Subject: Small piezo rotation stage for vacuum machines

Hello,

We supply positioning modules to builders of inspection and laser machines. They build our modules into their own vacuum chambers. Several of them need to turn optics and samples to set angles, and we have nothing small enough to offer. We would like you to design a closed-loop piezo rotation stage. We expect to sell 300 a year. It is a premium product: precision and clean vacuum behaviour matter more than cost.

The stage must turn without end in both directions and carry 2 kg centred on its axis. It must reach 35 deg/s running free, drive with 90 mN m, and hold 90 mN m with the power off. We need steps of 0.0001 deg, no lost motion on reversal, and the true angle at power-up without a homing move. A 5 mm beam must pass along the axis.

Space is tight: at most 50 x 50 mm and 26 mm high, apart from the cable. Without cable and plug it may weigh 160 g. It works at 10^-4 Pa, often scanning for hours, and is baked at 80 C before use.

It bolts down with four M2 screws on a 40 mm square, driven from above; their heads are 3 mm across. Our customers' fixtures use M2 screws at the corners of 10, 15, 20, 25 and 30 mm squares centred on the axis, and need 2 mm of thread. Two 1.5 mm pins, 20 mm apart across the axis, locate them.

Our controller stays outside the chamber. It gives four piezo channels of 0 to 48 V with one return, 5 V with ground, and an RS485 pair. Please end half a metre of screened cable in a female 9-pin D-sub.

Regards

# The design

**What the brief fixes**

The payload presses down with 20 N. The drive must give 90 mN m at the platter, plus an allowance of 7 mN m for bearing drag. A step of 0.0001 deg is 20 nm at a radius of 11.5 mm. The bake is about 60 K above room temperature. Endless turning means that nothing electrical may sit on the rotor.

**Design decisions**

1. **Piezo legs walk directly on the rotor.** A piezo motor behind a worm would also hold without power. But 5 µm of backlash at 15 mm radius is 0.019 deg, or 190 steps. A stick-slip drive has no backlash, but it jerks the payload at every step. Four walking legs work in two pairs, so one pair always grips. They hold without power and suit the four channels.

2. **The drive ring is 27 mm across.** The bought motor set turns this ring at 35 deg/s, a track speed of 8.2 mm/s. On a 35 mm ring the same legs give only 27 deg/s. On a 20 mm ring, 97 mN m at a friction of 0.15 needs 65 N of preload. At 27 mm it needs 48 N.

3. **The motor points into a corner.** From the axis outward come ring 13.5, pad 0.5, leg 3, bridge 1, seat 2 and spring 5: 25 mm in all. That is half the permitted width, so a motor facing a side leaves no wall behind the spring. The base is 45 mm square, with its corners cut back, above low ears, to 26 mm from the axis. There the spring's screw has room.

4. **The preload comes from one coil spring and is not set by hand.** Age-hardened 17-7 PH stainless wire of 0.9 mm gives 46 N/mm; the softer 301 would give at most 43. Compressed by 1.3 mm, it pushes with 59 N: 59.4 x 0.15 x 13.5 - 7 = 113 mN m. An adjusting screw would need a gauge and a lock. Here a hollow M6 x 0.5 screw runs home on its head. The fitted length then depends on the base's corner, the seat's back and the screw's floor, each held to ±0.04 mm. With all three at their worst and a spring 5% soft, 51 N and 96 mN m remain, before any error in the bought legs, their bond or the housing's place.

5. **The legs sit on a steel holder with two thin blades.** The blades, 0.3 mm thick, give toward the ring and are stiff along the track. Their feet slide 0.55 mm back, so the ring can come down past the pads.

6. **One four-point bearing, 30 x 37 x 4, carries everything.** A pair of such bearings adds 4 mm and makes the stage 27 mm high. The motor's 59 N acts 6.6 mm below the bearing's middle, a steady moment of 0.39 N m. The bearing's own preload must take this.

7. **The rotor's core is stainless steel 420.** An aluminium hub would outgrow the 30 mm bearing bore by about 0.02 mm in the bake. Hub and ring carrier clamp the inner ring between them. They stop 0.3 mm short of each other, so the three screws load the ring. One 10 mm bore in the hub centres carrier and platter.

8. **Base, housing and platter are aluminium 6061.** A steel platter alone would add about 21 g and use up the mass limit. The platter is 2.5 mm thick and 48 mm across, for the fixtures' threads. Screws may enter 2.3 mm; 2.7 mm below the face, the outermost ones meet the housing.

9. **An absolute optical scale sits on the rotor.** The glass ring faces down from the carrier, with its track at 11.5 mm radius. The read head looks up across 1.5 mm, opposite the motor. It measures the rotor itself, and needs no homing move. A tube round the aperture keeps the beam's stray light off it.

10. **Heat leaves by metal, and gas by holes.** There is no air to cool the legs, so a copper foil strap joins their seat to the base. I estimate 14 K of rise at full speed, still to be tested. The housing screws are vented, and the other screws' threads are open at the far end. Under the bearing, a lip with a trough keeps oil from the dry motor.

11. **Nine wires leave through one clamped collar.** Four phases, their return, 5 V, ground and the RS485 pair fill the D-sub. The braid is soldered to a bronze collar, which takes the pull and earths it to the base. The phases cross the sensor board to the motor's five leads.

**How the pieces are made at 300 a year**

- Base, housing and cable clamp: milled. Moulds would not pay, and close faces need cutting anyway. Pocket corners of about 2 mm radius suit a 4 mm cutter.
- The housing's seat, shoulder and thread: turned in one chucking, so that they run true.
- Platter, hub, carrier, retainer, preload screw and collar: turned from bar, then milled, drilled or broached. Hub and carrier are ground on their fits. The platter's two pin holes are reamed.
- Motor holder: milled, with root radii that a 2 mm cutter can follow.
- Preload spring: coiled from 17-7 PH wire and age-hardened, with its ends ground.
- Sensor board: FR4.
- Bought: bearing, motor set, scale, read head, strap, D-sub, screws and pins.

**Order of assembly**

1. Press two dowels into the base and screw down the board.
2. Lay in the cable's collar, draw the clamp down from below, and solder the nine wires to the board.
3. Bond legs and strap to the holder with silver epoxy, cured at 80 C. Lay it in, fix the strap, park the holder back, nip its screws and solder its leads to the board.
4. Build the spindle in the housing: bearing, retainer, hub and carrier. Centre and bond ring and scale while the rotor turns.
5. Lower the spindle. The dowels stand 5 mm proud and guide it before the ring reaches the legs. Fit the eight housing screws.
6. Slacken the holder, fit the spring, run its screw home, and tighten the holder.
7. Fit the platter last, because it overhangs the housing screws. Finish the D-sub.

For service, take off the platter, remove the spring and park the holder before lifting the housing. The holder's screws are underneath, so the stage must leave its machine.

**Check against the brief**

- Size, 50 x 50 x 26 mm: met; 48 x 48 x 23 mm, or 49.5 mm over the cable's collar. The platter sets the width; the base is 45 mm square.
- Mass, 160 g: estimated at 140 g, to be weighed.
- Beam, 5 mm: met; 6 mm clear throughout.
- Payload, 2 kg: to be tested, with the tilt. 20 N over 24 balls is 0.8 N each; the motor's moment adds at most 4 x 0.39 / (0.0335 x 24) = 1.9 N. Its 59 N sideways adds most, about 5 x 59 / 24 = 12 N on one ball.
- Torque, driving and holding: to be tested on every stage. It is 113 mN m nominal, and 96 with the three faces and the spring at their limits. At that fit a friction below 0.141 misses, and errors in legs, bond and dowel fit come on top.
- Wear: spring and blades lose about 94 N per mm, so a nominal stage bears 0.12 mm before it falls to 90 mN m, but one at those limits only 0.03 mm. How fast the pads wear isn't known, and must be measured in vacuum before release; fast wear calls for thinner blades, as a softer coil spring has no room.
- Speed: not shown; the motor set is rated at just 35 deg/s, with nothing spare for bearing drag. If the stage tests slower, it needs faster legs.
- Endless turning: met; no stops and no wires on the rotor.
- Steps of 0.0001 deg: to be tested.
- Lost motion: no gears; reversal is to be tested.
- Angle at power-up: no homing move, by the absolute scale. Each 1 µm that its track sits off centre costs up to 0.005 deg, so every stage must be calibrated.
- Vacuum, bake and long scans: to be tested. The wires are soldered to the board, which slows service; connectors small enough to fit are nylon and PBT, made for size rather than low outgassing. The base's dowel holes open under the mounting cross, where the machine's face covers them; a groove across the cross, 4 mm wide and 0.2 mm deep, vents each. The aluminium bearing seat opens about 0.03 mm in the bake, so only the face clamp holds the outer ring then. The housing also outgrows the ring's 4 mm width by 0.003 mm; work out whether the clamp still grips, or add a spring washer under the retainer.
- Mounting and D-sub: met; the 3 mm heads sit in 3.3 mm bores on the 40 mm square, and pass the preload screw by 28.3 - 1.5 - 26.6 = 0.2 mm. The plug is a female DE-9.
- Cable, 0.5 m: met; from collar to plug it has 7 mm of bend, 454 mm of straight run and 39 mm of loop, 500 mm in all.
- Fixtures: screw places met, and thread depth, 2.3 mm for 2 mm; the strength of the outermost threads is to be tested. The 48 mm platter leaves the threads of the 30 mm square 24 - 21.2 - 1 = 1.8 mm of wall. At 45 mm they would have only 0.3 mm and break into the rim's chamfer for the top 0.2 mm, too little for heavy fixtures. The pin holes are reamed to 1.5 H7 and gauged, because drilling alone would leave their fit to chance. Their 20 mm spacing has only the general ±0.1 mm, and needs a closer tolerance.
- Gap under the platter: 0.2 mm nominal. A bearing 0.12 mm narrow, with three faces at their limits, would close it, so the hub must be made taller, for which the height limit has room. The gap is gauged at assembly.
- Volume, 300 a year: suits cutting from bar and plate.
- Cost: not costed.

design.py (build123d, millimetres) builds the pieces and their assembly, and ends with product, the parts list, where each made piece names the folder of its shop programs. Its other words: bodies: what moves as one, the first standing still; joins: how the copies of a body hold; joints: a tree, each at 0 in the pose drawn; flexible: thin and springy; springs: their two ends; cables: drawn only; order: each copy with the way it comes from, and how far; show: about six seconds of the product at work; carries: the load of its use; yearly: how many are made in a year; spec: the ratings, loads, sizes and flows of such a product; drives: what moves each axis; tools: tool points with their payload; tolerances: datums, sizes and fits that matter, by piece. Part 1 of 2:

FILE: design.py
"""48 mm walking-piezo rotation stage, high-vacuum version: 90 mN m, 35 deg/s, endless, 2 kg."""

from math import atan2, cos, degrees, radians, sin

from build123d import *


# ---- Body
SIDE = 45
HEIGHT = 23
APERTURE = 6
EAR_H = 5.5
EAR_R = 2
ACROSS_CORNERS = 52
CORNER_R = 3
SEAM_Z = 13.5
HOUSING_H = 6.8
HOUSING_TOP = SEAM_Z + HOUSING_H
EDGE = 0.5  # chamfer on the outer edges
SEAM_EDGE = 0.1
LEAD_IN = 0.3
BREAK = 0.2  # chamfer on small turned edges
CLOSE = 0.04  # plus or minus, on the faces that set the platter's gap and the spring's length
MOUNT_SQUARE = 40
MOUNT_HOLE = 2.2  # M2 clearance, ISO 273 fine
MOUNT_BORE = 3.3
MOUNT_BORE_DEPTH = 2.5
HOUSING_SCREW_AT = (20.5, 12)  # across and along a side
DOWEL_R = 22.5
DOWEL_ANGLES = (45, 225)
FOOT_ARM = 6  # width of the cross that the base stands on
FOOT_GROOVE = 4  # width of the grooves across it, which vent the dowel holes

# ---- Screws and pins
M16, M16_PITCH, M16_CLEAR = 1.6, 0.35, 1.8
M2, M2_PITCH = 2, 0.4
FINE_PITCH, RUN_OUT_W = 0.5, 0.9  # of the retainer's and the preload screw's threads, and their relief
FLAT_HEAD_D, FLAT_HEAD_RIM = 3, 0.25  # ISO 7046 M1.6
PAN_HEAD_D, PAN_HEAD_H = 3.2, 1.3  # ISO 7045 M1.6
HEAD_RECESS, HEAD_SINK = 3.3, 0.2
CROSS_SPAN, CROSS_ARM, CROSS_DEPTH = 1.8, 0.35, 0.9  # recess PH0
VENT_D = 0.3  # bore of a vented screw
HOUSING_SCREW_L, PLATTER_SCREW_L = 10, 4
SHORT_SCREW_L, LONG_SCREW_L = 3, 6  # pan heads
THREAD_DEPTH = 4.2  # blind M1.6 threads
DRILL_DEPTH = 5.4  # their core holes
PIN_D, PIN_PRESS, PIN_SLIP = 2.5, 2.48, 2.53  # ISO 2338 pin, and the reamers for its seat and its free end
CLOCK_SLIP = 2.7  # for the ends of the clocking pin; the pilots do the centring
DOWEL_L, DOWEL_PROUD = 10, 5  # they guide the housing before scale and ring come down to the legs
DOWEL_SEAT, DOWEL_ROOM = DOWEL_L - DOWEL_PROUD + 1, DOWEL_PROUD + 0.5
PIN_DRILL, PIN_DRILL_PAST = 2.3, 0.5  # before reaming
AIR_HOLE = 0.8  # vents a blind pin hole
DOWEL_VENT_R = 21.8  # under the platter

# ---- Platter
PLATTER_D = 48  # leaves 1.8 of wall outside the outermost threads
PLATTER_T = 2.5
PLATTER_Z = HEIGHT - PLATTER_T
RELIEF = 0.2  # the four sectors lie this far under the land
LAND_SQUARE = 15
LAND_ROOT = 4.7  # half the width of a sector at the square
LAND_FLARE = 48  # a sector's flank against its middle line
LAND_R = 2.5
PAYLOAD_SQUARES = (10, 15, 20, 25, 30)
PAYLOAD_DOWEL_D, PAYLOAD_DOWEL_DRILL, PAYLOAD_DOWEL_SPAN = 1.5, 1.3, 20  # reamed H7, and the drill before reaming
PAYLOAD_DOWEL_DEPTH = 2  # under the land: a 1.5 x 4 pin stops half way in
PLATTER_PCD, PLATTER_SCREWS, PLATTER_SCREW_START = 32, 6, 30
PILOT_BORE = 10  # H7 in the hub
PILOT_D = PILOT_BORE - 0.02
PLATTER_PILOT_L = 2
PLATTER_PIN_DEPTH = 1.4

# ---- Bearing: four-point thin section, 30 x 37 x 4, with two shields, and its seat in the housing
BEARING_BORE, BEARING_OD, BEARING_W = 30, 37, 4
BEARING_PITCH = (BEARING_BORE + BEARING_OD) / 2
BALL_D, BALLS = 2, 24
BEARING_DRAG = 0.007  # N m, under payload and both preloads
RACE_GAP = 1.2  # between the rings
SHIELD_T, SHIELD_SINK, SHIELD_GAP = 0.2, 0.2, 0.1
SHOULDER_T = 0.8  # the housing's own unbroken shoulder, under the outer ring
BEARING_Z = SEAM_Z + SHOULDER_T
BEARING_TOP = BEARING_Z + BEARING_W
LIP_BORE, LIP_TOP = 31.6, BEARING_Z - 0.2  # the shoulder runs on inward as a lip, between the bearing and the motor
TROUGH_ID, TROUGH_W, TROUGH_Z = 32.2, 1.5, BEARING_Z - 0.4  # in the lip, under the whole gap between the rings
TROUGH_OD = TROUGH_ID + 2 * TROUGH_W
RETAINER_D, RETAINER_BORE, RETAINER_TOP = 39, 35.6, HOUSING_TOP - 0.1  # M39 x 0.5
RETAINER_SLOT_W, RETAINER_SLOT_DEPTH = 2, 0.4  # for a ring spanner
SEAT_TOP = BEARING_TOP - 0.6  # the retainer stands clear of it, and bears on the outer ring only
RUN_OUT_D = RETAINER_D + 0.2
CLAMP_D, CARRIER_D = 32, LIP_BORE - 0.4  # hub and carrier bear on the inner ring only

# ---- Hub and ring carrier
HUB_FLANGE_D = 35
HUB_FLANGE_Z = BEARING_TOP + 0.3
HUB_Z = BEARING_Z + 0.3  # short of the carrier, so that the screws squeeze even the narrowest ring
UNDERCUT_W, UNDERCUT_DEPTH = 0.9, 0.15
HUB_POCKET_ID, HUB_POCKET_OD, HUB_POCKET_Z = 12, 27.2, 18  # takes screw heads, vents the payload holes
ROTOR_PCD, CARRIER_SCREWS, CARRIER_SCREW_START = 16, 3, 30
CLOCK_ANGLE, CLOCK_PIN_L, CLOCK_PIN_Z = 90, 10, 11.6
CARRIER_THREAD = 3
CARRIER_PILOT_TOP = PLATTER_Z - PLATTER_PILOT_L - 0.4  # short of the platter's pilot
RING_OD, RING_ID, RING_H, RING_Z = 27, 23, 4, 8
RING_SEAT_D = RING_ID - 0.1  # bond line, and room to centre the ring within 0.005
SCALE_OD, SCALE_ID, SCALE_T = 26, 20, 1
SCALE_TOP = RING_Z - 0.2
SCALE_Z = SCALE_TOP - SCALE_T
SCALE_PILOT_D = SCALE_ID - 0.2  # room to centre the track
TRACK_R = (SCALE_OD + SCALE_ID) / 4

# ---- Motor, drawn on +x and turned into the rear corner
MOTOR_ANGLE = 135
DRIVE_Z = 9.7  # middle of legs, spring and preload screw
LEGS, LEG_PITCH, LEG_W, LEG_H, LEG_L = 4, 2.5, 2, 3, 3
PAD_W, PAD_H = 1.2, 2.4
LEG_TIP = RING_OD / 2 + 0.5
BRIDGE_T = 1
BRIDGE_W = (LEGS - 1) * LEG_PITCH + LEG_W
SEAT_X = LEG_TIP + LEG_L + BRIDGE_T
SEAT_T, SEAT_W, SEAT_H = 2, 10, 6.5  # with one pair of legs lifted, their pads sink 0.5 um of a 2 um lift
HOLDER_Z = 5.7
BLADE_T, BLADE_H = 0.3, 2
BLADE_ROOT_R, STEM_W = 1.1, 3
FOOT_R, FOOT_X, FOOT_Y = 1.8, 15, 12
BLADE_X = FOOT_X - BLADE_T / 2
FOOT_PARK, FOOT_PLAY = 0.55, 0.15  # the feet slide so far back, to clear the ring as it comes down, and so far forward
FOOT_HOLE_X = FOOT_X + (FOOT_PARK - FOOT_PLAY) / 2
FOOT_HOLE, FOOT_HEAD_BORE, FOOT_HEAD_DEPTH = M16 + FOOT_PARK + FOOT_PLAY, PAN_HEAD_D + FOOT_PARK + FOOT_PLAY, 1.7
STRAP_W, STRAP_T, STRAP_X = 9, 0.3, 19.2  # ten copper foils; their loop begins at STRAP_X
STRAP_LUG_L, STRAP_LUG_W, STRAP_LUG_T, STRAP_SCREW_Y = 3.4, 18.4, 0.8, 7.3

# ---- Preload: a coil spring on the middle of the seat, in a hollow screw that is run home on its head
SPRING_WIRE, SPRING_OD, SPRING_COILS, SPRING_FREE, SPRING_L = 0.9, 4.5, 3, 6.3, 5
SPRING_X = SEAT_X + SEAT_T
SPRING_PLAY = 0.25  # in the screw: for the coil's tolerance (EN 15800 grade 2) and its growth under load
PRELOAD_D, PRELOAD_SCREW_L, PRELOAD_BORE = 6, 4.5, SPRING_OD + SPRING_PLAY  # M6 x 0.5
PRELOAD_HEAD_D, PRELOAD_HEAD_H, PRELOAD_NECK_D, PRELOAD_HEX = 7, 0.6, 5.35, 2.05  # for a 2 mm key, ISO 2936
PRELOAD_FLOOR = ACROSS_CORNERS / 2 - SPRING_X - SPRING_L  # under the head
SHEAR_MODULUS, FRICTION = 78000, 0.15
SPRING_RATE = SHEAR_MODULUS * SPRING_WIRE**4 / (8 * (SPRING_OD - SPRING_WIRE) ** 3 * SPRING_COILS)  # 46 N/mm
PRELOAD_N = SPRING_RATE * (SPRING_FREE - SPRING_L)  # 59 N, sorted to 5%; the rated torque needs 48 N, which is left after 0.12 of wear
TORQUE = round(PRELOAD_N * FRICTION * RING_OD / 2000 - BEARING_DRAG, 2)  # 0.11 N m at the platter

# ---- Inside of the base
FLOOR_Z = 1.5
WELL_D = 35
WELL_R = 2.1  # corners of the deep pockets
TUBE_D, TUBE_TOP = 7.6, SCALE_Z - 0.3  # keeps light from the aperture off the scale
LEDGE_X = 11.6  # the ledges for the motor's feet begin here
TRAP_W, TRAP_X = 20, 21.3  # between the ledges: takes the motor, its leads, its strap and the wear dust
POCKET_W = 2 * FOOT_R + 1  # round the feet
LUG_D, LUG_AT, LUG_ANGLES = 4, 14.3, (15, 215, 285)

# ---- Sensor board and its solder pads
BOARD_Z, BOARD_T, BOARD_GAP, TONGUE_X, TONGUE_W = 2.5, 0.8, 0.5, 13.4, 13
BOARD_TOP = BOARD_Z + BOARD_T
HEAD_ANGLE, HEAD_W, HEAD_GAP = MOTOR_ANGLE + 180, 5, 1.5
HEAD_H = SCALE_Z - HEAD_GAP - BOARD_TOP
CABLE_WAYS, MOTOR_WAYS, WIRE_PITCH = 9, 5, 1  # the wires are soldered flat on two rows of pads
CABLE_PADS_Y = 9.5
MOTOR_PADS_X, MOTOR_PADS_Y = -1, 9.2  # in the motor's frame: in the open well, with 12 of free board before them
LEAD_PLACES = (-3.2, -2.4, 2.4, 3.2, 4)  # where the leads leave the bridge, beside the holder's stem
LEAD_LOOP, LEAD_HEADING = (7, 4.6), 120  # the middle of their service loop

# ---- Cable exit in the +y face
CABLE_D, WIRE_D = 2.6, 0.6
CABLE_BEND, WIRE_BEND = 9, 2.6
CABLE_X, CABLE_Z = 5.6, BOARD_TOP + 1.4
SOLDER_Z = BOARD_TOP + WIRE_D / 2  # middle of a wire that lies on its pad
SLOT_W, BAY_W, BAY_Y = 9.6, 11.2, 17.8
CLAMP_W, CLAMP_T = SLOT_W - 0.2, SIDE / 2 - BAY_Y
CABLE_SQUEEZE = 0.4  # on braid and wires together: a tenth of the cable's section
CLAMP_Z, CLAMP_TOP = CABLE_Z + CABLE_D / 2 - CABLE_SQUEEZE, SEAM_Z - 0.2
SLOT_Z = CLAMP_Z - 0.2  # the clamp stands clear of the slot's floor, so that its screws' whole force bears on cable and collar
CLAMP_SCREW_SPAN, CLAMP_SCREW_Y = 6.6, 20.1
CLAMP_HEAD_BORE, CLAMP_HEAD_DEPTH = 3.4, 2.4
NECK_D, WINDOW_L, COLLAR_D, COLLAR_L, LIP_L = 4, CLAMP_T + 0.1, 5, 3, 0.8
COLLAR_MOUTH = 0.6  # flare where the braid leaves
LIP_Y = SIDE / 2 - WINDOW_L - LIP_L
DSUB_AT = 466.5  # from the axis to the plug's flange: leaves 500 of cable between collar and plug
DSUB_W, DSUB_H, DSUB_T, DSUB_HOLES = 30.8, 12.5, 0.8, 25  # IEC 60807 shell size E
DSUB_NOSE, DSUB_BODY, DSUB_CAP = 6.2, 4, 3.5


def polar(r, angle):
    return (r * cos(radians(angle)), r * sin(radians(angle)))


def turned(x, y, angle):
    return (x * cos(radians(angle)) - y * sin(radians(angle)), x * sin(radians(angle)) + y * cos(radians(angle)))


QUARTERS = (0, 90, 180, 270)
MOUNT_HOLES = [turned(MOUNT_SQUARE / 2, MOUNT_SQUARE / 2, a) for a in QUARTERS]
HOUSING_HOLES = [turned(HOUSING_SCREW_AT[0], s * HOUSING_SCREW_AT[1], a) for a in QUARTERS for s in (-1, 1)]
DOWEL_HOLES = [polar(DOWEL_R, a) for a in DOWEL_ANGLES]
DOWEL_VENTS = [polar(DOWEL_VENT_R, a) for a in DOWEL_ANGLES]
BOARD_HOLES = [polar(LUG_AT, a) for a in LUG_ANGLES]
FOOT_HOLES = [(FOOT_X, s * FOOT_Y) for s in (-1, 1)]
HOLDER_SCREWS = [turned(*p, MOTOR_ANGLE) for p in FOOT_HOLES]
HOLDER_HOLES = [turned(FOOT_HOLE_X, s * FOOT_Y, MOTOR_ANGLE) for s in (-1, 1)]
STRAP_LUG_HOLES = [(STRAP_X - STRAP_LUG_L / 2, s * STRAP_SCREW_Y) for s in (-1, 1)]
STRAP_HOLES = [turned(*p, MOTOR_ANGLE) for p in STRAP_LUG_HOLES]
CLAMP_HOLES = [(CABLE_X + s * CLAMP_SCREW_SPAN / 2, CLAMP_SCREW_Y) for s in (-1, 1)]
PAYLOAD_HOLES = [turned(s / 2, s / 2, a) for a in QUARTERS for s in PAYLOAD_SQUARES]
PAYLOAD_DOWELS = [(s * PAYLOAD_DOWEL_SPAN / 2, 0) for s in (-1, 1)]
PLATTER_ANGLES = [PLATTER_SCREW_START + k * 360 / PLATTER_SCREWS for k in range(PLATTER_SCREWS)]
PLATTER_HOLES = [polar(PLATTER_PCD / 2, a) for a in PLATTER_ANGLES]
CARRIER_HOLES = [polar(ROTOR_PCD / 2, CARRIER_SCREW_START + k * 360 / CARRIER_SCREWS) for k in range(CARRIER_SCREWS)]
CLOCK_HOLE = polar(ROTOR_PCD / 2, CLOCK_ANGLE)
LEG_PLACES = [(k - (LEGS - 1) / 2) * LEG_PITCH for k in range(LEGS)]
FROM_X = (Align.MIN, Align.CENTER)
STANDING = (Align.CENTER, Align.CENTER, Align.MIN)
HANGING = (Align.CENTER, Align.CENTER, Align.MAX)


def level(z, angle=0):
    """The sketch plane at height z, turned about the axis."""
    return Plane(origin=(0, 0, z), x_dir=(*polar(1, angle), 0), z_dir=(0, 0, 1))


def at_height(places, z):
    return [(x, y, z) for x, y in places]


def rim(part, z):
    """The outer edges of the part's flat face at height z."""
    flats = part.faces().filter_by(Plane.XY).filter_by_position(Axis.Z, z - 0.01, z + 0.01)
    return flats.sort_by(SortBy.AREA)[-1].outer_wire().edges()


def corners_at(sketch, *places):
    """The sketch's corners nearest to these (r, z) or (x, y) places."""
    return [sketch.vertices().sort_by_distance((*p, 0))[0] for p in places]


# ---- Sketches
def foot_outline():
    with BuildSketch() as foot:
        RectangleRounded(SIDE, SIDE, EAR_R)
    return foot.sketch


def body_outline():
    with BuildSketch() as body:
        Rectangle(SIDE, SIDE)
        Rectangle(ACROSS_CORNERS, ACROSS_CORNERS, rotation=45, mode=Mode.INTERSECT)
        fillet(body.vertices(), CORNER_R)
    return body.sketch


def sector(root, flare):
    """One relieved sector, on +x, running out over the edge."""
    flank = polar(SIDE / 1.5, flare)
    near, far = LAND_SQUARE / 2, LAND_SQUARE / 2 + flank[0]
    with BuildSketch() as relief:
        Polygon((near, -root), (far, -root - flank[1]), (far, root + flank[1]), (near, root), align=None)
        fillet(relief.vertices().group_by(Axis.X)[0], LAND_R)
    return relief.sketch


def platter_sector():
    return sector(LAND_ROOT, LAND_FLARE)


def foot_sector():
    return sector(LAND_SQUARE / 2 - FOOT_ARM * cos(radians(45)), 45)


def well_outline():
    """The round well, flat where the motor's ledges stand in it; motor on +x."""
    with BuildSketch() as well:
        Circle(WELL_D / 2)
        with Locations((LEDGE_X, 0)):
            Rectangle(WELL_D, WELL_D, align=FROM_X, mode=Mode.SUBTRACT)
        fillet(well.vertices().group_by(Axis.X)[-1], WELL_R)
    return well.sketch


def floor_outline():
    """The well under the board, less the three lugs; motor on +x."""
    with BuildSketch() as floor:
        add(well_outline())
        for angle in LUG_ANGLES:
            with Locations(polar(LUG_AT + LUG_D, angle - MOTOR_ANGLE)):
                SlotCenterToCenter(2 * LUG_D, LUG_D, rotation=angle - MOTOR_ANGLE, mode=Mode.SUBTRACT)
        roots = [turned(WELL_D / 2, s * LUG_D / 2, a - MOTOR_ANGLE) for a in LUG_ANGLES for s in (-1, 1)]
        fillet(corners_at(floor.sketch_local, *roots), WELL_R)
    return floor.sketch


def trap_outline():
    with BuildSketch() as trap:
        with Locations((TUBE_D, 0)):
            RectangleRounded(TRAP_X - TUBE_D, TRAP_W, WELL_R, align=FROM_X)
    return trap.sketch


def bay_outline():
    """Room for the wires between the board and the cable's collar."""
    with BuildSketch() as bay:
        with Locations((CABLE_X, BAY_Y)):
            RectangleRounded(BAY_W, SLOT_W, WELL_R, align=(Align.CENTER, Align.MAX))
    return bay.sketch


def slot_outline():
    with BuildSketch() as slot:
        with Locations((CABLE_X, SIDE / 2)):
            Rectangle(SLOT_W, 2 * SLOT_W)
    return slot.sketch


def motor_pocket():
    """Room for the holder's feet; motor on +x."""
    with BuildSketch() as pocket:
        with Locations((FOOT_HOLE_X, 0)):
            SlotCenterToCenter(2 * FOOT_Y, POCKET_W, rotation=90)
        for y in (-FOOT_Y, FOOT_Y):  # opened square to the well, to leave no feather edge
            with Locations((FOOT_HOLE_X, y)):
                Rectangle(POCKET_W, POCKET_W, rotation=degrees(atan2(-y, -FOOT_HOLE_X)), align=FROM_X)
    return pocket.sketch


def holder_outline():
    """The seat, a stem that reaches forward under the legs, a blade to each side of it, and a foot on each blade."""
    with BuildSketch() as holder:
        with Locations((SEAT_X, 0)):
            Rectangle(SEAT_T, SEAT_W, align=FROM_X)
        with Locations((BLADE_X, 0)):
            Rectangle(SEAT_X - BLADE_X, STEM_W, align=FROM_X)
            Rectangle(BLADE_T, 2 * FOOT_Y, align=FROM_X)
        with Locations(*FOOT_HOLES):
            Circle(FOOT_R)
        roots = [(SEAT_X, STEM_W / 2), (BLADE_X + BLADE_T, STEM_W / 2), (BLADE_X, FOOT_Y - FOOT_R), (BLADE_X + BLADE_T, FOOT_Y - FOOT_R)]
        fillet(corners_at(holder.sketch_local, *[(x, s * y) for x, y in roots for s in (-1, 1)]), BLADE_ROOT_R)
    return holder.sketch


def board_outline():
    """Follows the well, with a tongue that rests on the trap's floor."""
    edge = LEDGE_X - BOARD_GAP
    with BuildSketch() as board:
        Circle(WELL_D / 2 - BOARD_GAP)
        with Locations((edge, 0)):
            Rectangle(WELL_D, WELL_D, align=FROM_X, mode=Mode.SUBTRACT)
            Rectangle(TONGUE_X - edge, TONGUE_W, align=FROM_X)
        fillet(board.vertices().filter_by(lambda v: v.X > edge - 0.1), 1)
    return board.sketch.rotate(Axis.Z, MOTOR_ANGLE)


def flat_head_holes(places, face_z):
    """Recess, 90 degree seat and clearance hole for M1.6 countersunk screws."""
    with Locations(*at_height(places, face_z - HEAD_SINK - FLAT_HEAD_RIM)):
        Cylinder(HEAD_RECESS / 2, 1, align=STANDING, mode=Mode.SUBTRACT)
        CounterSinkHole(M16_CLEAR / 2, FLAT_HEAD_D / 2, counter_sink_angle=90)


def pin_lead_in(places, face_z, d, from_below=False):
    with Locations(*[Location(p, (180 * from_below, 0, 0)) for p in at_height(places, face_z)]):
        Cone(d / 2, d / 2 + LEAD_IN, LEAD_IN, align=HANGING, mode=Mode.SUBTRACT)


def blind_threads(places, face_z):
    with Locations(*at_height(places, face_z)):
        Cylinder(M16 / 2, THREAD_DEPTH, align=HANGING, mode=Mode.SUBTRACT)
        Cylinder((M16 - M16_PITCH) / 2, DRILL_DEPTH, align=HANGING, mode=Mode.SUBTRACT)


# ---- Made pieces: all but spring, preload screw, collar and board are drawn at their height over the mounting face
def make_base():
    with BuildPart() as base:
        extrude(foot_outline(), amount=EAR_H)
        extrude(body_outline(), amount=SEAM_Z)
        chamfer(rim(base.part, 0), EDGE)
        chamfer(rim(base.part, SEAM_Z), SEAM_EDGE)
        # pockets for board, leads and motor
        for outline, z, angle in (
            (floor_outline(), FLOOR_Z, MOTOR_ANGLE),
            (well_outline(), BOARD_Z, MOTOR_ANGLE),
            (trap_outline(), BOARD_Z, MOTOR_ANGLE),
            (bay_outline(), FLOOR_Z, 0),
            (slot_outline(), SLOT_Z, 0),
            (motor_pocket(), HOLDER_Z, MOTOR_ANGLE),
        ):
            with BuildSketch(level(z, angle)):
                add(outline)
            extrude(amount=SEAM_Z, mode=Mode.SUBTRACT)
        with BuildSketch(level(HOLDER_Z, MOTOR_ANGLE)):
            Circle(WELL_D / 2)
        extrude(amount=SEAM_Z, mode=Mode.SUBTRACT)
        # light tube round the aperture
        with BuildSketch(level(FLOOR_Z)):
            Circle(TUBE_D / 2)
        extrude(amount=TUBE_TOP - FLOOR_Z)
        Hole(APERTURE / 2)
        # groove for the cable's collar
        with BuildSketch(Plane.XZ.offset(-SIDE / 2)):
            with Locations((CABLE_X, CABLE_Z)):
                Circle(NECK_D / 2)
                Rectangle(NECK_D, NECK_D, align=(Align.CENTER, Align.MIN))
        extrude(amount=SIDE / 2 - BAY_Y, mode=Mode.SUBTRACT)
        # the underside stands on a cross, whose gaps vent the holes
        for angle in QUARTERS:
            with BuildSketch(level(0, angle)):
                add(foot_sector())
            extrude(amount=RELIEF, mode=Mode.SUBTRACT)
        with BuildSketch(level(0)):  # the dowel holes open under the cross itself
            for angle in DOWEL_ANGLES:
                with Locations(polar(DOWEL_R, angle)):
                    Rectangle(FOOT_GROOVE, FOOT_ARM + 1, rotation=angle)
        extrude(amount=RELIEF, mode=Mode.SUBTRACT)
        with Locations(*at_height(MOUNT_HOLES, EAR_H)):
            CounterBoreHole(MOUNT_HOLE / 2, MOUNT_BORE / 2, MOUNT_BORE_DEPTH)
        blind_threads(HOUSING_HOLES, SEAM_Z)
        with Locations(*BOARD_HOLES, *STRAP_HOLES):
            Hole(M16 / 2)
        with Locations(*at_height(DOWEL_HOLES, SEAM_Z)):  # drilled through, to vent
            CounterBoreHole(PIN_DRILL / 2, PIN_PRESS / 2, DOWEL_SEAT)
        pin_lead_in(DOWEL_HOLES, SEAM_Z, PIN_PRESS)
        # the screws of cable clamp and motor holder go in from below
        with Locations(*CLAMP_HOLES):
            Hole(M16_CLEAR / 2)
            Cylinder(CLAMP_HEAD_BORE / 2, CLAMP_HEAD_DEPTH, align=STANDING, mode=Mode.SUBTRACT)
        with Locations(*HOLDER_HOLES):
            Cylinder(FOOT_HOLE / 2, HOLDER_Z, align=STANDING, mode=Mode.SUBTRACT)
            Cylinder(FOOT_HEAD_BORE / 2, FOOT_HEAD_DEPTH, align=STANDING, mode=Mode.SUBTRACT)
        # thread of the preload screw, through the rear corner
        with BuildSketch(Plane(origin=(*polar(SPRING_X, MOTOR_ANGLE), DRIVE_Z), z_dir=(*polar(1, MOTOR_ANGLE), 0))):
            Circle(PRELOAD_D / 2)
        extrude(amount=ACROSS_CORNERS / 2, mode=Mode.SUBTRACT)
    return base.part


def make_housing():
    """Holds the bearing's outer ring all round. Lip and trough keep its oil from the motor; they and the carrier get a barrier film."""
    lip, seat, thread = LIP_BORE / 2, BEARING_OD / 2, RETAINER_D / 2
    with BuildSketch() as bore:  # lip, trough, shoulder, H7 seat, run-out and thread
        Polygon((0, SEAM_Z), (lip, SEAM_Z), (lip, LIP_TOP), (TROUGH_ID / 2, LIP_TOP), (TROUGH_ID / 2, TROUGH_Z), (TROUGH_OD / 2, TROUGH_Z),
                (TROUGH_OD / 2, BEARING_Z), (seat, BEARING_Z), (seat, SEAT_TOP), (thread, SEAT_TOP), (thread, HOUSING_TOP), (0, HOUSING_TOP), align=None)
        chamfer(corners_at(bore.sketch_local, (seat, SEAT_TOP)), LEAD_IN)
        with Locations((0, SEAT_TOP)):
            Rectangle(RUN_OUT_D / 2, RUN_OUT_W, align=Align.MIN)
    with BuildPart() as housing:
        with BuildSketch(level(SEAM_Z)):
            add(body_outline())
        extrude(amount=HOUSING_H)
        chamfer(rim(housing.part, HOUSING_TOP), EDGE)
        chamfer(rim(housing.part, SEAM_Z), SEAM_EDGE)
        with BuildSketch(Plane.XZ):
            add(bore.sketch)
        revolve(axis=Axis.Z, mode=Mode.SUBTRACT)
        flat_head_holes(HOUSING_HOLES, HOUSING_TOP)
        with Locations(*at_height(DOWEL_HOLES, SEAM_Z)):  # reamed
            Cylinder(PIN_SLIP / 2, DOWEL_ROOM, align=STANDING, mode=Mode.SUBTRACT)
            Cylinder(PIN_DRILL / 2, DOWEL_ROOM + PIN_DRILL_PAST, align=STANDING, mode=Mode.SUBTRACT)
        with Locations(*at_height(DOWEL_VENTS, HOUSING_TOP)):
            Hole(AIR_HOLE / 2, HOUSING_H - DOWEL_ROOM)
        pin_lead_in(DOWEL_HOLES, SEAM_Z, PIN_SLIP, from_below=True)
    return housing.part


def make_platter():
    bore, pilot, edge, end = APERTURE / 2, PILOT_D / 2, PLATTER_D / 2, PLATTER_Z - PLATTER_PILOT_L
    with BuildSketch() as section:
        Polygon((bore, end), (pilot, end), (pilot, PLATTER_Z), (edge, PLATTER_Z), (edge, HEIGHT), (bore, HEIGHT), align=None)
        chamfer(corners_at(section.sketch_local, (edge, HEIGHT), (bore, HEIGHT)), EDGE)
        chamfer(corners_at(section.sketch_local, (pilot, end)), LEAD_IN)
    with BuildPart() as platter:
        with BuildSketch(Plane.XZ):
            add(section.sketch)
        revolve(axis=Axis.Z)
        for angle in QUARTERS:
            with BuildSketch(level(HEIGHT, angle)):
                add(platter_sector())
            extrude(amount=-RELIEF, mode=Mode.SUBTRACT)
        with Locations(*at_height(PAYLOAD_HOLES, HEIGHT)):
            Hole(M2 / 2)
        with Locations(*at_height(PAYLOAD_DOWELS, HEIGHT)):
            CounterBoreHole(PAYLOAD_DOWEL_DRILL / 2, PAYLOAD_DOWEL_D / 2, PAYLOAD_DOWEL_DEPTH)  # drilled through, to vent, and reamed
        flat_head_holes(PLATTER_HOLES, HEIGHT - RELIEF)
        with Locations((*CLOCK_HOLE, PLATTER_Z)):  # for the clocking pin
            Cylinder(CLOCK_SLIP / 2, PLATTER_PIN_DEPTH, align=STANDING, mode=Mode.SUBTRACT)
        pin_lead_in([CLOCK_HOLE], PLATTER_Z, CLOCK_SLIP, from_below=True)
    return platter.part


def make_hub():
    """Runs in the bearing; its one bore centres the platter above and the carrier below"""
    bore, seat, shoulder, flange = PILOT_BORE / 2, BEARING_BORE / 2, CLAMP_D / 2, HUB_FLANGE_D / 2
    with BuildSketch() as section:
        Polygon((bore, HUB_Z), (seat, HUB_Z), (seat, BEARING_TOP), (shoulder, BEARING_TOP), (shoulder, HUB_FLANGE_Z),
                (flange, HUB_FLANGE_Z), (flange, PLATTER_Z), (bore, PLATTER_Z), align=None)
        chamfer(corners_at(section.sketch_local, (bore, HUB_Z), (seat, HUB_Z), (bore, PLATTER_Z)), LEAD_IN)
        chamfer(corners_at(section.sketch_local, (flange, PLATTER_Z)), BREAK)
        with Locations((seat, BEARING_TOP)):
            Rectangle(UNDERCUT_DEPTH, UNDERCUT_W, align=Align.MAX, mode=Mode.SUBTRACT)
    with BuildPart() as hub:
        with BuildSketch(Plane.XZ):
            add(section.sketch)
        revolve(axis=Axis.Z)
        with BuildSketch(level(HUB_POCKET_Z)):
            Circle(HUB_POCKET_OD / 2)
            Circle(HUB_POCKET_ID / 2, mode=Mode.SUBTRACT)
        extrude(amount=PLATTER_Z - HUB_POCKET_Z, mode=Mode.SUBTRACT)
        for places, d in ((PLATTER_HOLES, M16), (CARRIER_HOLES, M16_CLEAR), ([CLOCK_HOLE], PIN_PRESS)):
            with Locations(*at_height(places, PLATTER_Z)):
                Hole(d / 2)
        pin_lead_in([CLOCK_HOLE], HUB_POCKET_Z, PIN_PRESS)
    return hub.part


def make_ring_carrier():
    """Clamps the bearing's inner ring, and carries the drive ring and the scale"""
    bore, nose, seat, flange, pilot = APERTURE / 2, SCALE_PILOT_D / 2, RING_SEAT_D / 2, CARRIER_D / 2, PILOT_D / 2
    shoulder = RING_Z + RING_H
    with BuildSketch() as section:
        Polygon((bore, SCALE_Z), (nose, SCALE_Z), (nose, SCALE_TOP), (seat, SCALE_TOP), (seat, shoulder), (flange, shoulder),
                (flange, BEARING_Z), (pilot, BEARING_Z), (pilot, CARRIER_PILOT_TOP), (bore, CARRIER_PILOT_TOP), align=None)
        chamfer(corners_at(section.sketch_local, (nose, SCALE_Z), (seat, SCALE_TOP), (flange, shoulder), (pilot, CARRIER_PILOT_TOP)), LEAD_IN)
        with Locations((seat, shoulder)):
            Rectangle(UNDERCUT_DEPTH, UNDERCUT_W, align=Align.MAX, mode=Mode.SUBTRACT)
    with BuildPart() as carrier:
        with BuildSketch(Plane.XZ):
            add(section.sketch)
        revolve(axis=Axis.Z)
        with Locations(*at_height(CARRIER_HOLES, BEARING_Z)):  # drilled through, to vent
            CounterBoreHole((M16 - M16_PITCH) / 2, M16 / 2, CARRIER_THREAD)
        with Locations((*CLOCK_HOLE, BEARING_Z)):
            Hole(CLOCK_SLIP / 2)
        pin_lead_in([CLOCK_HOLE], BEARING_Z, CLOCK_SLIP)
    return carrier.part


def make_bearing_retainer():
    """Threaded ring that clamps the bearing's outer ring evenly on the housing's shoulder"""
    bore, outside = RETAINER_BORE / 2, RETAINER_D / 2
    with BuildSketch() as section:
        Polygon((bore, BEARING_TOP), (outside, BEARING_TOP), (outside, RETAINER_TOP), (bore, RETAINER_TOP), align=None)
        chamfer(corners_at(section.sketch_local, (outside, BEARING_TOP), (outside, RETAINER_TOP)), LEAD_IN)
    with BuildPart() as retainer:
        with BuildSketch(Plane.XZ):
            add(section.sketch)
        revolve(axis=Axis.Z)
        with BuildSketch(level(RETAINER_TOP)):
            Rectangle(2 * RETAINER_D, RETAINER_SLOT_W)
        extrude(amount=-RETAINER_SLOT_DEPTH, mode=Mode.SUBTRACT)
    return retainer.part


def make_motor_holder():
    """A steel seat, which grows nearly as the legs do, on two blades that are stiff along the track and give toward it"""
    with BuildPart() as holder:
        with BuildSketch(level(HOLDER_Z)):
            add(holder_outline())
        extrude(amount=BLADE_H)
        with BuildSketch(level(HOLDER_Z)):
            with Locations((SEAT_X, 0)):
                Rectangle(SEAT_T, SEAT_W, align=FROM_X)
        extrude(amount=SEAT_H)
        with Locations(*at_height(FOOT_HOLES, HOLDER_Z + BLADE_H)):
            Hole(M16 / 2)
    return holder.part


def make_preload_spring():
    with BuildPart() as spring:
        with BuildSketch():
            Circle(SPRING_OD / 2)
            Circle(SPRING_OD / 2 - SPRING_WIRE, mode=Mode.SUBTRACT)
        extrude(amount=SPRING_L)
    return spring.part


def make_preload_screw():
    """Guides the spring; its head stops it, so it needs no setting and no glue. The origin is under the head"""
    bore, thread, head, floor = PRELOAD_BORE / 2, PRELOAD_D / 2, PRELOAD_HEAD_D / 2, -PRELOAD_FLOOR
    with BuildSketch() as section:
        Polygon((0, floor), (bore, floor), (bore, -PRELOAD_SCREW_L), (thread, -PRELOAD_SCREW_L), (thread, 0), (head, 0),
                (head, PRELOAD_HEAD_H), (0, PRELOAD_HEAD_H), align=None)
        chamfer(corners_at(section.sketch_local, (thread, -PRELOAD_SCREW_L)), LEAD_IN)
        chamfer(corners_at(section.sketch_local, (head, PRELOAD_HEAD_H)), BREAK)
        with Locations((thread, 0)):
            Rectangle(thread - PRELOAD_NECK_D / 2, RUN_OUT_W, align=Align.MAX, mode=Mode.SUBTRACT)
    with BuildPart() as screw:
        with BuildSketch(Plane.XZ):
            add(section.sketch)
        revolve(axis=Axis.Z)
        with BuildSketch(level(floor)):  # right through, to vent
            RegularPolygon(PRELOAD_HEX / 2, 6, major_radius=False)
        extrude(amount=PRELOAD_FLOOR + PRELOAD_HEAD_H, mode=Mode.SUBTRACT)
    return screw.part


def make_cable_clamp():
    """Closes the slot; two screws draw it into the collar's window, where it squeezes the braid and keys the collar"""
    with BuildPart() as clamp:
        with BuildSketch(level(CLAMP_Z)):
            with Locations((CABLE_X, SIDE / 2)):
                Rectangle(CLAMP_W, CLAMP_T, align=(Align.CENTER, Align.MAX))
        extrude(amount=CLAMP_TOP - CLAMP_Z)
        chamfer(rim(clamp.part, CLAMP_Z), LEAD_IN)
        with Locations(*at_height(CLAMP_HOLES, CLAMP_Z)):  # drilled through, to vent
            Hole((M16 - M16_PITCH) / 2)
            Cylinder(M16 / 2, THREAD_DEPTH, align=STANDING, mode=Mode.SUBTRACT)
    return clamp.part


def make_cable_collar():
    """Ferrule with a window on +y that bares the cable. The braid is soldered to its lip, which lies behind the clamp. Shoulder on z = 0"""
    bore, neck, collar, end = CABLE_D / 2, NECK_D / 2, COLLAR_D / 2, WINDOW_L + LIP_L
    with BuildSketch() as section:
        Polygon((bore, -COLLAR_L), (collar, -COLLAR_L), (collar, 0), (neck, 0), (neck, end), (bore, end), align=None)
        chamfer(corners_at(section.sketch_local, (collar, -COLLAR_L), (neck, end), (bore, end)), BREAK)
        chamfer(corners_at(section.sketch_local, (bore, -COLLAR_L)), COLLAR_MOUTH)
    with BuildPart() as ferrule:
        with BuildSketch(Plane.XZ):
            add(section.sketch)
        revolve(axis=Axis.Z)
        with BuildSketch():
            with Locations((0, CLAMP_Z - CABLE_Z)):
                Rectangle(COLLAR_D, COLLAR_D, align=(Align.CENTER, Align.MIN))
        extrude(amount=WINDOW_L, mode=Mode.SUBTRACT)
    return ferrule.part


def make_sensor_board():
    """Read head, controller, RS485 driver and regulator; the motor's phases pass through"""
    with BuildPart() as board:
        with BuildSketch():
            add(board_outline())
            Circle(TUBE_D / 2 + BOARD_GAP, mode=Mode.SUBTRACT)
            with Locations(*BOARD_HOLES):
                Circle(M16_CLEAR / 2, mode=Mode.SUBTRACT)
        extrude(amount=BOARD_T)
    return board.part


# ---- Bought pieces
def bearing_ring(bore, outside):
    with BuildPart() as ring:
        with BuildSketch(Plane.XZ) as section:
            with Locations((bore / 2, 0)):
                Rectangle((outside - bore) / 2, BEARING_W, align=Align.MIN)
            chamfer(section.vertices(), BREAK)
            with Locations((BEARING_PITCH / 2, BEARING_W / 2)):
                Circle(BALL_D * 0.52, mode=Mode.SUBTRACT)
        revolve(axis=Axis.Z)
    return ring.part


def make_bearing_outer_ring():
    """With a shield at each face."""
    with BuildPart() as ring:
        add(bearing_ring(BEARING_PITCH + RACE_GAP, BEARING_OD))
        with BuildSketch(level(SHIELD_SINK), level(BEARING_W - SHIELD_SINK - SHIELD_T)):
            Circle(BEARING_OD / 2 - BREAK)
            Circle((BEARING_PITCH - RACE_GAP) / 2 + SHIELD_GAP, mode=Mode.SUBTRACT)
        extrude(amount=SHIELD_T)
    return ring.part


def make_bearing_inner_ring():
    return bearing_ring(BEARING_BORE, BEARING_PITCH - RACE_GAP)


def make_bearing_balls():
    with BuildPart() as balls:
        with BuildSketch(Plane.XZ):  # the cage
            with Locations((BEARING_PITCH / 2, BEARING_W / 2 + BALL_D * 0.2)):
                Rectangle(BALL_D * 0.35, BALL_D * 0.8)
        revolve(axis=Axis.Z)
        with Locations((0, 0, BEARING_W / 2)), PolarLocations(BEARING_PITCH / 2, BALLS):
            Sphere(BALL_D / 2)
    return balls.part


def plain_ring(bore, outside, height, edge):
    with BuildPart() as ring:
        with BuildSketch():
            Circle(outside / 2)
            Circle(bore / 2, mode=Mode.SUBTRACT)
        extrude(amount=height)
        chamfer(ring.edges().filter_by(GeomType.CIRCLE), edge)
    return ring.part


def make_drive_ring():
    return plain_ring(RING_ID, RING_OD, RING_H, LEAD_IN)


def make_ring_scale():
    return plain_ring(SCALE_ID, SCALE_OD, SCALE_T, BREAK)


def make_piezo_legs():
    """Four bimorph legs on one co-fired bridge; the leads leave the bridge's underside."""
    with BuildPart() as legs:
        with BuildSketch():
            with Locations((SEAT_X - BRIDGE_T, 0)):
                Rectangle(BRIDGE_T, BRIDGE_W, align=FROM_X)
            with Locations(*[(LEG_TIP, y) for y in LEG_PLACES]):
                Rectangle(LEG_L, LEG_W, align=FROM_X)
        extrude(amount=LEG_H / 2, both=True)
    return legs.part


def drive_pad(y):
    """Lapped to the ring's radius."""
    with BuildPart() as pad:
        with BuildSketch():
            with Locations((LEG_TIP, y)):
                Rectangle(LEG_L, PAD_W, align=(Align.MAX, Align.CENTER))
            Circle(RING_OD / 2, mode=Mode.SUBTRACT)
        extrude(amount=PAD_H / 2, both=True)
    return pad.part


def make_inner_pad():
    return drive_pad(LEG_PLACES[-2])


def make_outer_pad():
    return drive_pad(LEG_PLACES[-1])


def make_heat_strap():
    """A loop of foils, 5 N/mm, from under the seat to a lug on the base. From legs to base it is about 20 K/W: 14 K at full speed"""
    loop_r = (HOLDER_Z - BOARD_Z) / 2
    with BuildPart() as strap:
        with BuildSketch(Plane.XZ):
            with Locations((STRAP_X, BOARD_Z + loop_r)):
                Circle(loop_r)
                Circle(loop_r - STRAP_T, mode=Mode.SUBTRACT)
                Rectangle(2 * loop_r, 2 * loop_r, align=FROM_X, mode=Mode.INTERSECT)
            with Locations((STRAP_X, HOLDER_Z)):
                Rectangle(STRAP_X - SEAT_X, STRAP_T, align=Align.MAX)
        extrude(amount=STRAP_W / 2, both=True)
        with BuildSketch(level(BOARD_Z)):
            with Locations((STRAP_X, 0)):
                Rectangle(STRAP_LUG_L, STRAP_LUG_W, align=(Align.MAX, Align.CENTER))
            with Locations(*STRAP_LUG_HOLES):
                Circle(M16_CLEAR / 2, mode=Mode.SUBTRACT)
        extrude(amount=STRAP_LUG_T)
    return strap.part


def make_read_head():
    """LED and photodiode array behind two windows."""
    with BuildPart() as head:
        Box(HEAD_W, HEAD_W, HEAD_H, align=STANDING)
        with BuildSketch(level(HEAD_H)):
            with Locations((0, -HEAD_W / 4)):
                Circle(HEAD_W / 10)
            with Locations((0, HEAD_W / 8)):
                Rectangle(HEAD_W * 0.6, HEAD_W * 0.4)
        extrude(amount=-BREAK, mode=Mode.SUBTRACT)
    return head.part


def make_dsub_plug():
    """Female DE-9 (IEC 60807) with a potted cap; flange on x = 0, mouth toward -x"""
    with BuildPart() as dsub:
        with BuildSketch(Plane.YZ):
            RectangleRounded(DSUB_W, DSUB_H, 1)
            with GridLocations(DSUB_HOLES, 0, 2, 1):
                Circle(1.55, mode=Mode.SUBTRACT)
        extrude(amount=DSUB_T)
        with BuildSketch(Plane.YZ) as nose:
            Trapezoid(17.2, 7.9, 80, rotation=180)
            fillet(nose.vertices(), 2.5)
            for row, count in ((1.42, 5), (-1.42, 4)):
                with Locations((0, row)), GridLocations(2.74, 0, count, 1):
                    Circle(0.55, mode=Mode.SUBTRACT)
        extrude(amount=-DSUB_NOSE)
        with BuildSketch(Plane.YZ.offset(DSUB_T)):
            RectangleRounded(19.3, 10.7, 2.5)
        extrude(amount=DSUB_BODY)
        with BuildSketch(Plane.YZ.offset(DSUB_T + DSUB_BODY)):
            RectangleRounded(19.3, 10.7, 2.5)
        with BuildSketch(Plane.YZ.offset(DSUB_T + DSUB_BODY + DSUB_CAP)):
            RectangleRounded(8, 6, 2.5)
        loft()
    return dsub.part


def cross_recess(top):
    with BuildSketch(Plane.XZ) as wing:
        Polygon((-CROSS_SPAN / 2, top), (-CROSS_ARM, top - CROSS_DEPTH), (CROSS_ARM, top - CROSS_DEPTH), (CROSS_SPAN / 2, top), align=None)
    with BuildPart() as recess:
        for angle in (0, 90):
            extrude(wing.sketch.rotate(Axis.Z, angle), amount=CROSS_ARM / 2, both=True)
        with Locations((0, 0, top)):
            Cone(CROSS_ARM / 4, CROSS_ARM * 1.3, CROSS_DEPTH, align=HANGING)
    return recess.part


def flat_head_screw(length, vented):
    """ISO 7046 M1.6; the origin is the middle of the head's top."""
    cone = FLAT_HEAD_RIM + (FLAT_HEAD_D - M16) / 2
    recess = cross_recess(0)
    with BuildPart() as screw:
        with BuildSketch(Plane.XZ):
            Polygon((0, -length), (M16 / 2 - BREAK, -length), (M16 / 2, BREAK - length), (M16 / 2, -cone),
                    (FLAT_HEAD_D / 2, -FLAT_HEAD_RIM), (FLAT_HEAD_D / 2, 0), (0, 0), align=None)
        revolve(axis=Axis.Z)
        add(recess, mode=Mode.SUBTRACT)
        if vented:
            Hole(VENT_D / 2)
    return screw.part


def pan_head_screw(length):
    """ISO 7045 M1.6; the origin is under the head."""
    recess = cross_recess(PAN_HEAD_H)
    with BuildPart() as screw:
        Cylinder(PAN_HEAD_D / 2, PAN_HEAD_H, align=STANDING)
        fillet(rim(screw.part, PAN_HEAD_H), PAN_HEAD_H / 2)
        Cylinder(M16 / 2, length, align=HANGING)
        chamfer(rim(screw.part, -length), BREAK)
        add(recess, mode=Mode.SUBTRACT)
    return screw.part


def make_housing_screw():
    return flat_head_screw(HOUSING_SCREW_L, True)


def make_platter_screw():
    return flat_head_screw(PLATTER_SCREW_L, False)


def make_short_screw():
    return pan_head_screw(SHORT_SCREW_L)


def make_long_screw():
    return pan_head_screw(LONG_SCREW_L)


def pin(length):
    """ISO 2338, m6."""
    with BuildPart() as dowel:
        Cylinder(PIN_D / 2, length, align=STANDING)
        chamfer(dowel.edges().filter_by(GeomType.CIRCLE), PIN_D / 10)
    return dowel.part


def make_dowel():
    return pin(DOWEL_L)


def make_clocking_pin():
    return pin(CLOCK_PIN_L)


def place(xy, z, angle=0):
    return Location((*xy, z), (0, 0, angle))

ON_AXIS = (0, 0)
MOTOR = place(ON_AXIS, 0, MOTOR_ANGLE)
LEG_BLOCK = place(ON_AXIS, DRIVE_Z, MOTOR_ANGLE)
# where the read head stands: (x, y), and its turn
HEAD_AT = (polar(TRACK_R, HEAD_ANGLE), HEAD_ANGLE + 90)

if __name__ == "__main__":
    housing_screw, platter_screw = make_housing_screw(), make_platter_screw()
    short_screw, long_screw, dowel = make_short_screw(), make_long_screw(), make_dowel()
    inner_pad, outer_pad = make_inner_pad(), make_outer_pad()
    assembly = Compound(children=[
        Location() * make_base(),  # Base-1
        *[place(p, SEAM_Z + DOWEL_PROUD - DOWEL_L) * dowel for p in DOWEL_HOLES],  # Dowel
        place(ON_AXIS, BOARD_Z) * make_sensor_board(),  # Sensor board-1
        place(HEAD_AT[0], BOARD_TOP, HEAD_AT[1]) * make_read_head(),  # Read head-1
        *[place(p, BOARD_TOP) * short_screw for p in BOARD_HOLES],  # Board screw
        Location((CABLE_X, SIDE / 2, CABLE_Z), (90, 0, 0)) * make_cable_collar(),  # Cable collar-1
        Location() * make_cable_clamp(),  # Cable clamp-1
        *[Location((*p, CLAMP_HEAD_DEPTH), (180, 0, 0)) * long_screw for p in CLAMP_HOLES],  # Clamp screw
        place(polar(DSUB_AT, MOTOR_ANGLE), DSUB_H / 2, MOTOR_ANGLE) * make_dsub_plug(),  # D-sub plug-1
        MOTOR * make_motor_holder(),  # Motor holder-1
        LEG_BLOCK * make_piezo_legs(),  # Piezo legs-1
        *[LEG_BLOCK * Rot(X=flip) * inner_pad for flip in (0, 180)],  # Inner pad
        *[LEG_BLOCK * Rot(X=flip) * outer_pad for flip in (0, 180)],  # Outer pad
        *[Location((*p, FOOT_HEAD_DEPTH), (180, 0, 0)) * long_screw for p in HOLDER_SCREWS],  # Holder screw
        MOTOR * make_heat_strap(),  # Heat strap-1
        *[place(p, BOARD_Z + STRAP_LUG_T) * short_screw for p in STRAP_HOLES],  # Strap screw
        MOTOR * Location((SPRING_X, 0, DRIVE_Z), (0, 90, 0)) * make_preload_spring(),  # Preload spring-1
        MOTOR * Location((ACROSS_CORNERS / 2, 0, DRIVE_Z), (0, 90, 0)) * make_preload_screw(),  # Preload screw-1
        place(ON_AXIS, BEARING_Z) * make_bearing_outer_ring(),  # Bearing outer ring-1
        place(ON_AXIS, BEARING_Z) * make_bearing_balls(),  # Bearing balls-1
        place(ON_AXIS, BEARING_Z) * make_bearing_inner_ring(),  # Bearing inner ring-1
        Location() * make_housing(),  # Housing-1
        Location() * make_bearing_retainer(),  # Bearing retainer-1
        *[place(p, HOUSING_TOP - HEAD_SINK) * housing_screw for p in HOUSING_HOLES],  # Housing screw
        Location() * make_hub(),  # Hub-1
        place(CLOCK_HOLE, CLOCK_PIN_Z) * make_clocking_pin(),  # Clocking pin-1
        Location() * make_ring_carrier(),  # Ring carrier-1
        place(ON_AXIS, RING_Z) * make_drive_ring(),  # Drive ring-1
        place(ON_AXIS, SCALE_Z) * make_ring_scale(),  # Ring scale-1
        *[place(p, HUB_POCKET_Z) * long_screw for p in CARRIER_HOLES],  # Carrier screw
        Location() * make_platter(),  # Platter-1
        *[place(p, HEIGHT - RELIEF - HEAD_SINK, a + 45) * platter_screw for p, a in zip(PLATTER_HOLES, PLATTER_ANGLES)],  # Platter screw
    ])


def copies(name, count):
    return [f"{name}-{k + 1}" for k in range(count)]


def flat_head(length, kind):
    thread = {"male": True, "d": M16, "pitch": M16_PITCH, "from": [0, 0, -FLAT_HEAD_RIM - (FLAT_HEAD_D - M16) / 2], "to": [0, 0, -length]}
    return {"bought": f"{kind} ISO 7046 M1.6x{length}, cross recess PH0, A2", "material": "stainless steel 304", "finish": "polished stainless steel", "threads": [thread]}


def fine_thread(male, d, start, end):
    return {"threads": [{"male": male, "d": d, "pitch": FINE_PITCH, "from": start, "to": end}]}


def fine_class(*faces):
    return {"general": "ISO 2768-fH", "features": [{"at": at, "place": CLOSE} for at in faces]}


def outward(x, y, z):
    """A point or direction of the motor's frame, in the product's."""
    return [*turned(x, y, MOTOR_ANGLE), z]


UP, DOWN = [0, 0, 1], [0, 0, -1]
OUT, IN = outward(1, 0, 0), outward(-1, 0, 0)
BARE_ALUMINIUM = {"material": "aluminium 6061-T6", "finish": "aluminium"}
STAINLESS = {"material": "stainless steel 420", "finish": "stainless steel"}  # in a bake it grows nearly as bearing, ceramics and glass do
BEARING = "thin section ball bearing 30 x 37 x 4, four-point, preloaded, two shields, 440C, vacuum grease"
LEG_MOTOR = "frameless walking piezo motor, 4 multilayer legs on a 27 mm alumina rotor ring, 4 phases 48 V, 0.12 N m at 60 N of preload, 35 deg/s, vacuum grade"
PADS = copies("Inner pad", 2) + copies("Outer pad", 2)
WIRE_COLOURS = ("red", "blue", "orange", "violet", "yellow", "green", "white", "grey", "black")  # ways 1 to 9


def way(k, ways):
    """How far the k-th wire of a row of pads lies from the row's middle."""
    return ((ways - 1) / 2 - k) * WIRE_PITCH


def motor_lead(k):
    """Down from the legs' bridge, in under the blades, and in a slack S over the board to the motor's pads: 25 long"""
    x, y, side = SEAT_X - BRIDGE_T / 2, LEAD_PLACES[k], -way(k, MOTOR_WAYS)
    loop = Vector(LEAD_LOOP) + Vector(polar(side, LEAD_HEADING - 90))
    return {"d": WIRE_D, "finish": WIRE_COLOURS[k - MOTOR_WAYS] + " PTFE", "through": [
        ["stator", outward(x, y, DRIVE_Z - LEG_H / 2), DOWN],
        ["stator", outward(x, y, CABLE_Z + WIRE_BEND), DOWN],
        ["stator", outward(x - WIRE_BEND, y, CABLE_Z), IN],
        ["stator", outward(loop.X, loop.Y, CABLE_Z), outward(*polar(1, LEAD_HEADING), 0)],
        ["stator", outward(MOTOR_PADS_X, MOTOR_PADS_Y + side, SOLDER_Z), IN]]}


def cable_run(right=0, up=0):
    """From the collar round to the back of the D-sub."""
    x, y = turned(CABLE_X, SIDE / 2 + COLLAR_L, -MOTOR_ANGLE)
    start, cap = 90 - MOTOR_ANGLE, DSUB_AT + DSUB_T + DSUB_BODY + DSUB_CAP
    pivot = Vector(x, y) + Vector(polar(CABLE_BEND, start + 90))
    loop_r = CABLE_BEND - pivot.Y
    loop = Vector(cap, -loop_r / 2)
    stations = [(pivot, CABLE_BEND, start, CABLE_Z), (pivot, CABLE_BEND, 0, CABLE_Z), (loop, loop_r / 2, 0, CABLE_D / 2),
                (loop, loop_r / 2, 90, (CABLE_D + DSUB_H) / 4), (loop, loop_r / 2, 180, DSUB_H / 2)]
    run = []
    for centre, r, heading, z in stations:
        point = centre + Vector(polar(r + right, heading - 90))
        run.append(["stator", outward(point.X, point.Y, z + up), outward(*polar(1, heading), 0)])
    return run


def stage_wire(k):
    """From its pad on the board, gathered three by three into the collar, and on inside the braid"""
    right, up = (1 - k // 3) * WIRE_D, (k % 3 - 1) * WIRE_D
    return {"d": WIRE_D, "finish": WIRE_COLOURS[k] + " PTFE", "through": [
        ["stator", [CABLE_X + way(k, CABLE_WAYS), CABLE_PADS_Y, SOLDER_Z], [0, 1, 0]],
        ["stator", [CABLE_X + right, LIP_Y, CABLE_Z + up], [0, 1, 0]],
        *cable_run(right, up)]}


# The braid, of silver-plated copper, is soldered to the collar's lip: it takes a pull, and is earthed, through metal alone
BRAID = {"d": CABLE_D, "finish": "silver", "through": [["stator", [CABLE_X, LIP_Y, CABLE_Z], [0, 1, 0]], *cable_run()]}

product = {
    "name": "Piezo rotation stage, 48 mm, high vacuum",
    "yearly": 300,
    "pieces": {
        "Base": {"folder": "base", **BARE_ALUMINIUM,
                 **fine_thread(False, PRELOAD_D, outward(ACROSS_CORNERS / 2, 0, DRIVE_Z), outward(TRAP_X, 0, DRIVE_Z))},
        "Housing": {"folder": "housing", **BARE_ALUMINIUM, **fine_thread(False, RETAINER_D, [0, 0, HOUSING_TOP], [0, 0, SEAT_TOP + RUN_OUT_W])},
        "Platter": {"folder": "platter", **BARE_ALUMINIUM},
        "Cable clamp": {"folder": "cable_clamp", **BARE_ALUMINIUM},
        "Cable collar": {"folder": "cable_collar", "material": "phosphor bronze", "finish": "bronze"},
        "Hub": {"folder": "hub", **STAINLESS},
        "Ring carrier": {"folder": "ring_carrier", **STAINLESS},
        "Motor holder": {"folder": "motor_holder", **STAINLESS},
        "Bearing retainer": {"folder": "bearing_retainer", **STAINLESS, **fine_thread(True, RETAINER_D, [0, 0, BEARING_TOP], [0, 0, RETAINER_TOP])},
        "Preload screw": {"folder": "preload_screw", **STAINLESS, **fine_thread(True, PRELOAD_D, [0, 0, -PRELOAD_SCREW_L], [0, 0, -RUN_OUT_W])},
        "Preload spring": {"folder": "preload_spring", "material": "stainless spring steel 17-7 PH", "finish": "stainless steel"},
        "Sensor board": {"folder": "sensor_board", "material": "FR4", "finish": "green plastic"},
        "Bearing outer ring": {"bought": BEARING, "material": "stainless steel 420", "finish": "ground steel", "grams": 3.7},
        "Bearing inner ring": {"bought": BEARING, "material": "stainless steel 420", "finish": "ground steel", "grams": 2.9},
        "Bearing balls": {"bought": BEARING, "material": "stainless steel balls in a PEEK cage", "finish": "polished stainless steel", "grams": 0.9},
        "Piezo legs": {"bought": LEG_MOTOR, "material": "PZT ceramic", "finish": "#6b6a55 ceramic", "grams": 0.8},
        "Inner pad": {"bought": LEG_MOTOR, "material": "alumina ceramic", "finish": "white ceramic", "grams": 0.01},
        "Outer pad": {"bought": LEG_MOTOR, "material": "alumina ceramic", "finish": "white ceramic", "grams": 0.01},
        "Drive ring": {"bought": LEG_MOTOR, "material": "alumina ceramic", "finish": "#f1ead8 ceramic", "grams": 2.4},
        "Heat strap": {"bought": "copper foil thermal strap, 10 foils 0.03 x 9, welded lug, vacuum grade", "material": "copper", "finish": "copper", "grams": 0.5, "flexible": True},
        "Ring scale": {"bought": "absolute encoder disc 26 x 20 x 1, reflective, chrome on glass", "material": "glass", "finish": "chrome", "grams": 0.5},
        "Read head": {"bought": "absolute optical encoder read head, reflective, SPI, 3.3 V 30 mA, QFN 5 x 5", "material": "epoxy", "finish": "black plastic", "grams": 0.1},
        "D-sub plug": {"bought": "D-sub plug DE-9, female, PEEK insert, vacuum grade, 3 A", "material": "PEEK in a steel shell", "finish": "nickel", "grams": 5},
        "Housing screw": flat_head(HOUSING_SCREW_L, "vented countersunk screw"),
        "Platter screw": flat_head(PLATTER_SCREW_L, "countersunk screw"),
        "Board screw": {"bought": f"ISO7045 M1.6x{SHORT_SCREW_L}", "finish": "stainless steel"},
        "Strap screw": {"bought": f"ISO7045 M1.6x{SHORT_SCREW_L}", "finish": "stainless steel"},
        "Holder screw": {"bought": f"ISO7045 M1.6x{LONG_SCREW_L}", "finish": "stainless steel"},
        "Clamp screw": {"bought": f"ISO7045 M1.6x{LONG_SCREW_L}", "finish": "stainless steel"},
        "Carrier screw": {"bought": f"ISO7045 M1.6x{LONG_SCREW_L}", "finish": "stainless steel"},
        "Dowel": {"bought": f"ISO2338 {PIN_D}x{DOWEL_L}", "finish": "stainless steel"},
        "Clocking pin": {"bought": f"ISO2338 {PIN_D}x{CLOCK_PIN_L}", "finish": "stainless steel"},
    },
    "tolerances": {
        # Top and shoulder of the housing, and the hub's shoulder, set the gap under the platter.
        "Housing": fine_class([HOUSING_SCREW_AT[0], 0, HOUSING_TOP], [(TROUGH_OD + BEARING_OD) / 4, 0, BEARING_Z]),
        "Hub": fine_class([(BEARING_BORE + CLAMP_D) / 4, 0, BEARING_TOP]),
        # The rear corner, the back of the seat and the screw's floor set the spring's length, and with it the torque.
        "Base": fine_class(outward(ACROSS_CORNERS / 2, PRELOAD_HEAD_D / 2, DRIVE_Z)),
        "Motor holder": fine_class([SPRING_X, 0, DRIVE_Z]),
        "Preload screw": fine_class([(SPRING_OD - SPRING_WIRE) / 2, 0, -PRELOAD_FLOOR]),
        **{name: fine_class() for name in ("Platter", "Ring carrier", "Bearing retainer", "Cable clamp", "Cable collar")},
    },
    "bodies": {
        "stator": ["Base-1"],
        "rotor": ["Platter-1", "Hub-1", "Ring carrier-1", "Drive ring-1", "Ring scale-1", "Clocking pin-1", "Bearing inner ring-1", "Bearing balls-1",
                  *copies("Platter screw", PLATTER_SCREWS), *copies("Carrier screw", CARRIER_SCREWS)],
    },
    "joins": [
        ["Dowel-1", "Base-1", "press"], ["Dowel-2", "Base-1", "press"], ["Clocking pin-1", "Hub-1", "press"],
        # Silver epoxy, cured at the bake's 80 C: at any lower temperature the steel holds the ceramic bridge in compression
        ["Piezo legs-1", "Motor holder-1", "glue"], ["Heat strap-1", "Motor holder-1", "glue"],
        ["Drive ring-1", "Ring carrier-1", "glue"], ["Ring scale-1", "Ring carrier-1", "glue"],
        ["Read head-1", "Sensor board-1", "solder"],
    ],
    "joints": [{"name": "rotation", "type": "hinge", "on": "stator", "moves": "rotor", "at": [0, 0, BEARING_Z + BEARING_W / 2], "axis": UP}],
    "springs": [{"copy": "Preload spring-1", "from": ["stator", outward(SPRING_X, 0, DRIVE_Z)], "to": ["stator", outward(SPRING_X + SPRING_L, 0, DRIVE_Z)]}],
    "drives": [{"joint": "rotation", "by": ["Piezo legs-1", "Drive ring-1"], "rated": 0.09, "peak": TORQUE, "speed": 35, "brake": True}],
    "tools": [{"on": "Platter-1", "at": [0, 0, HEIGHT], "payload_kg": 2}],
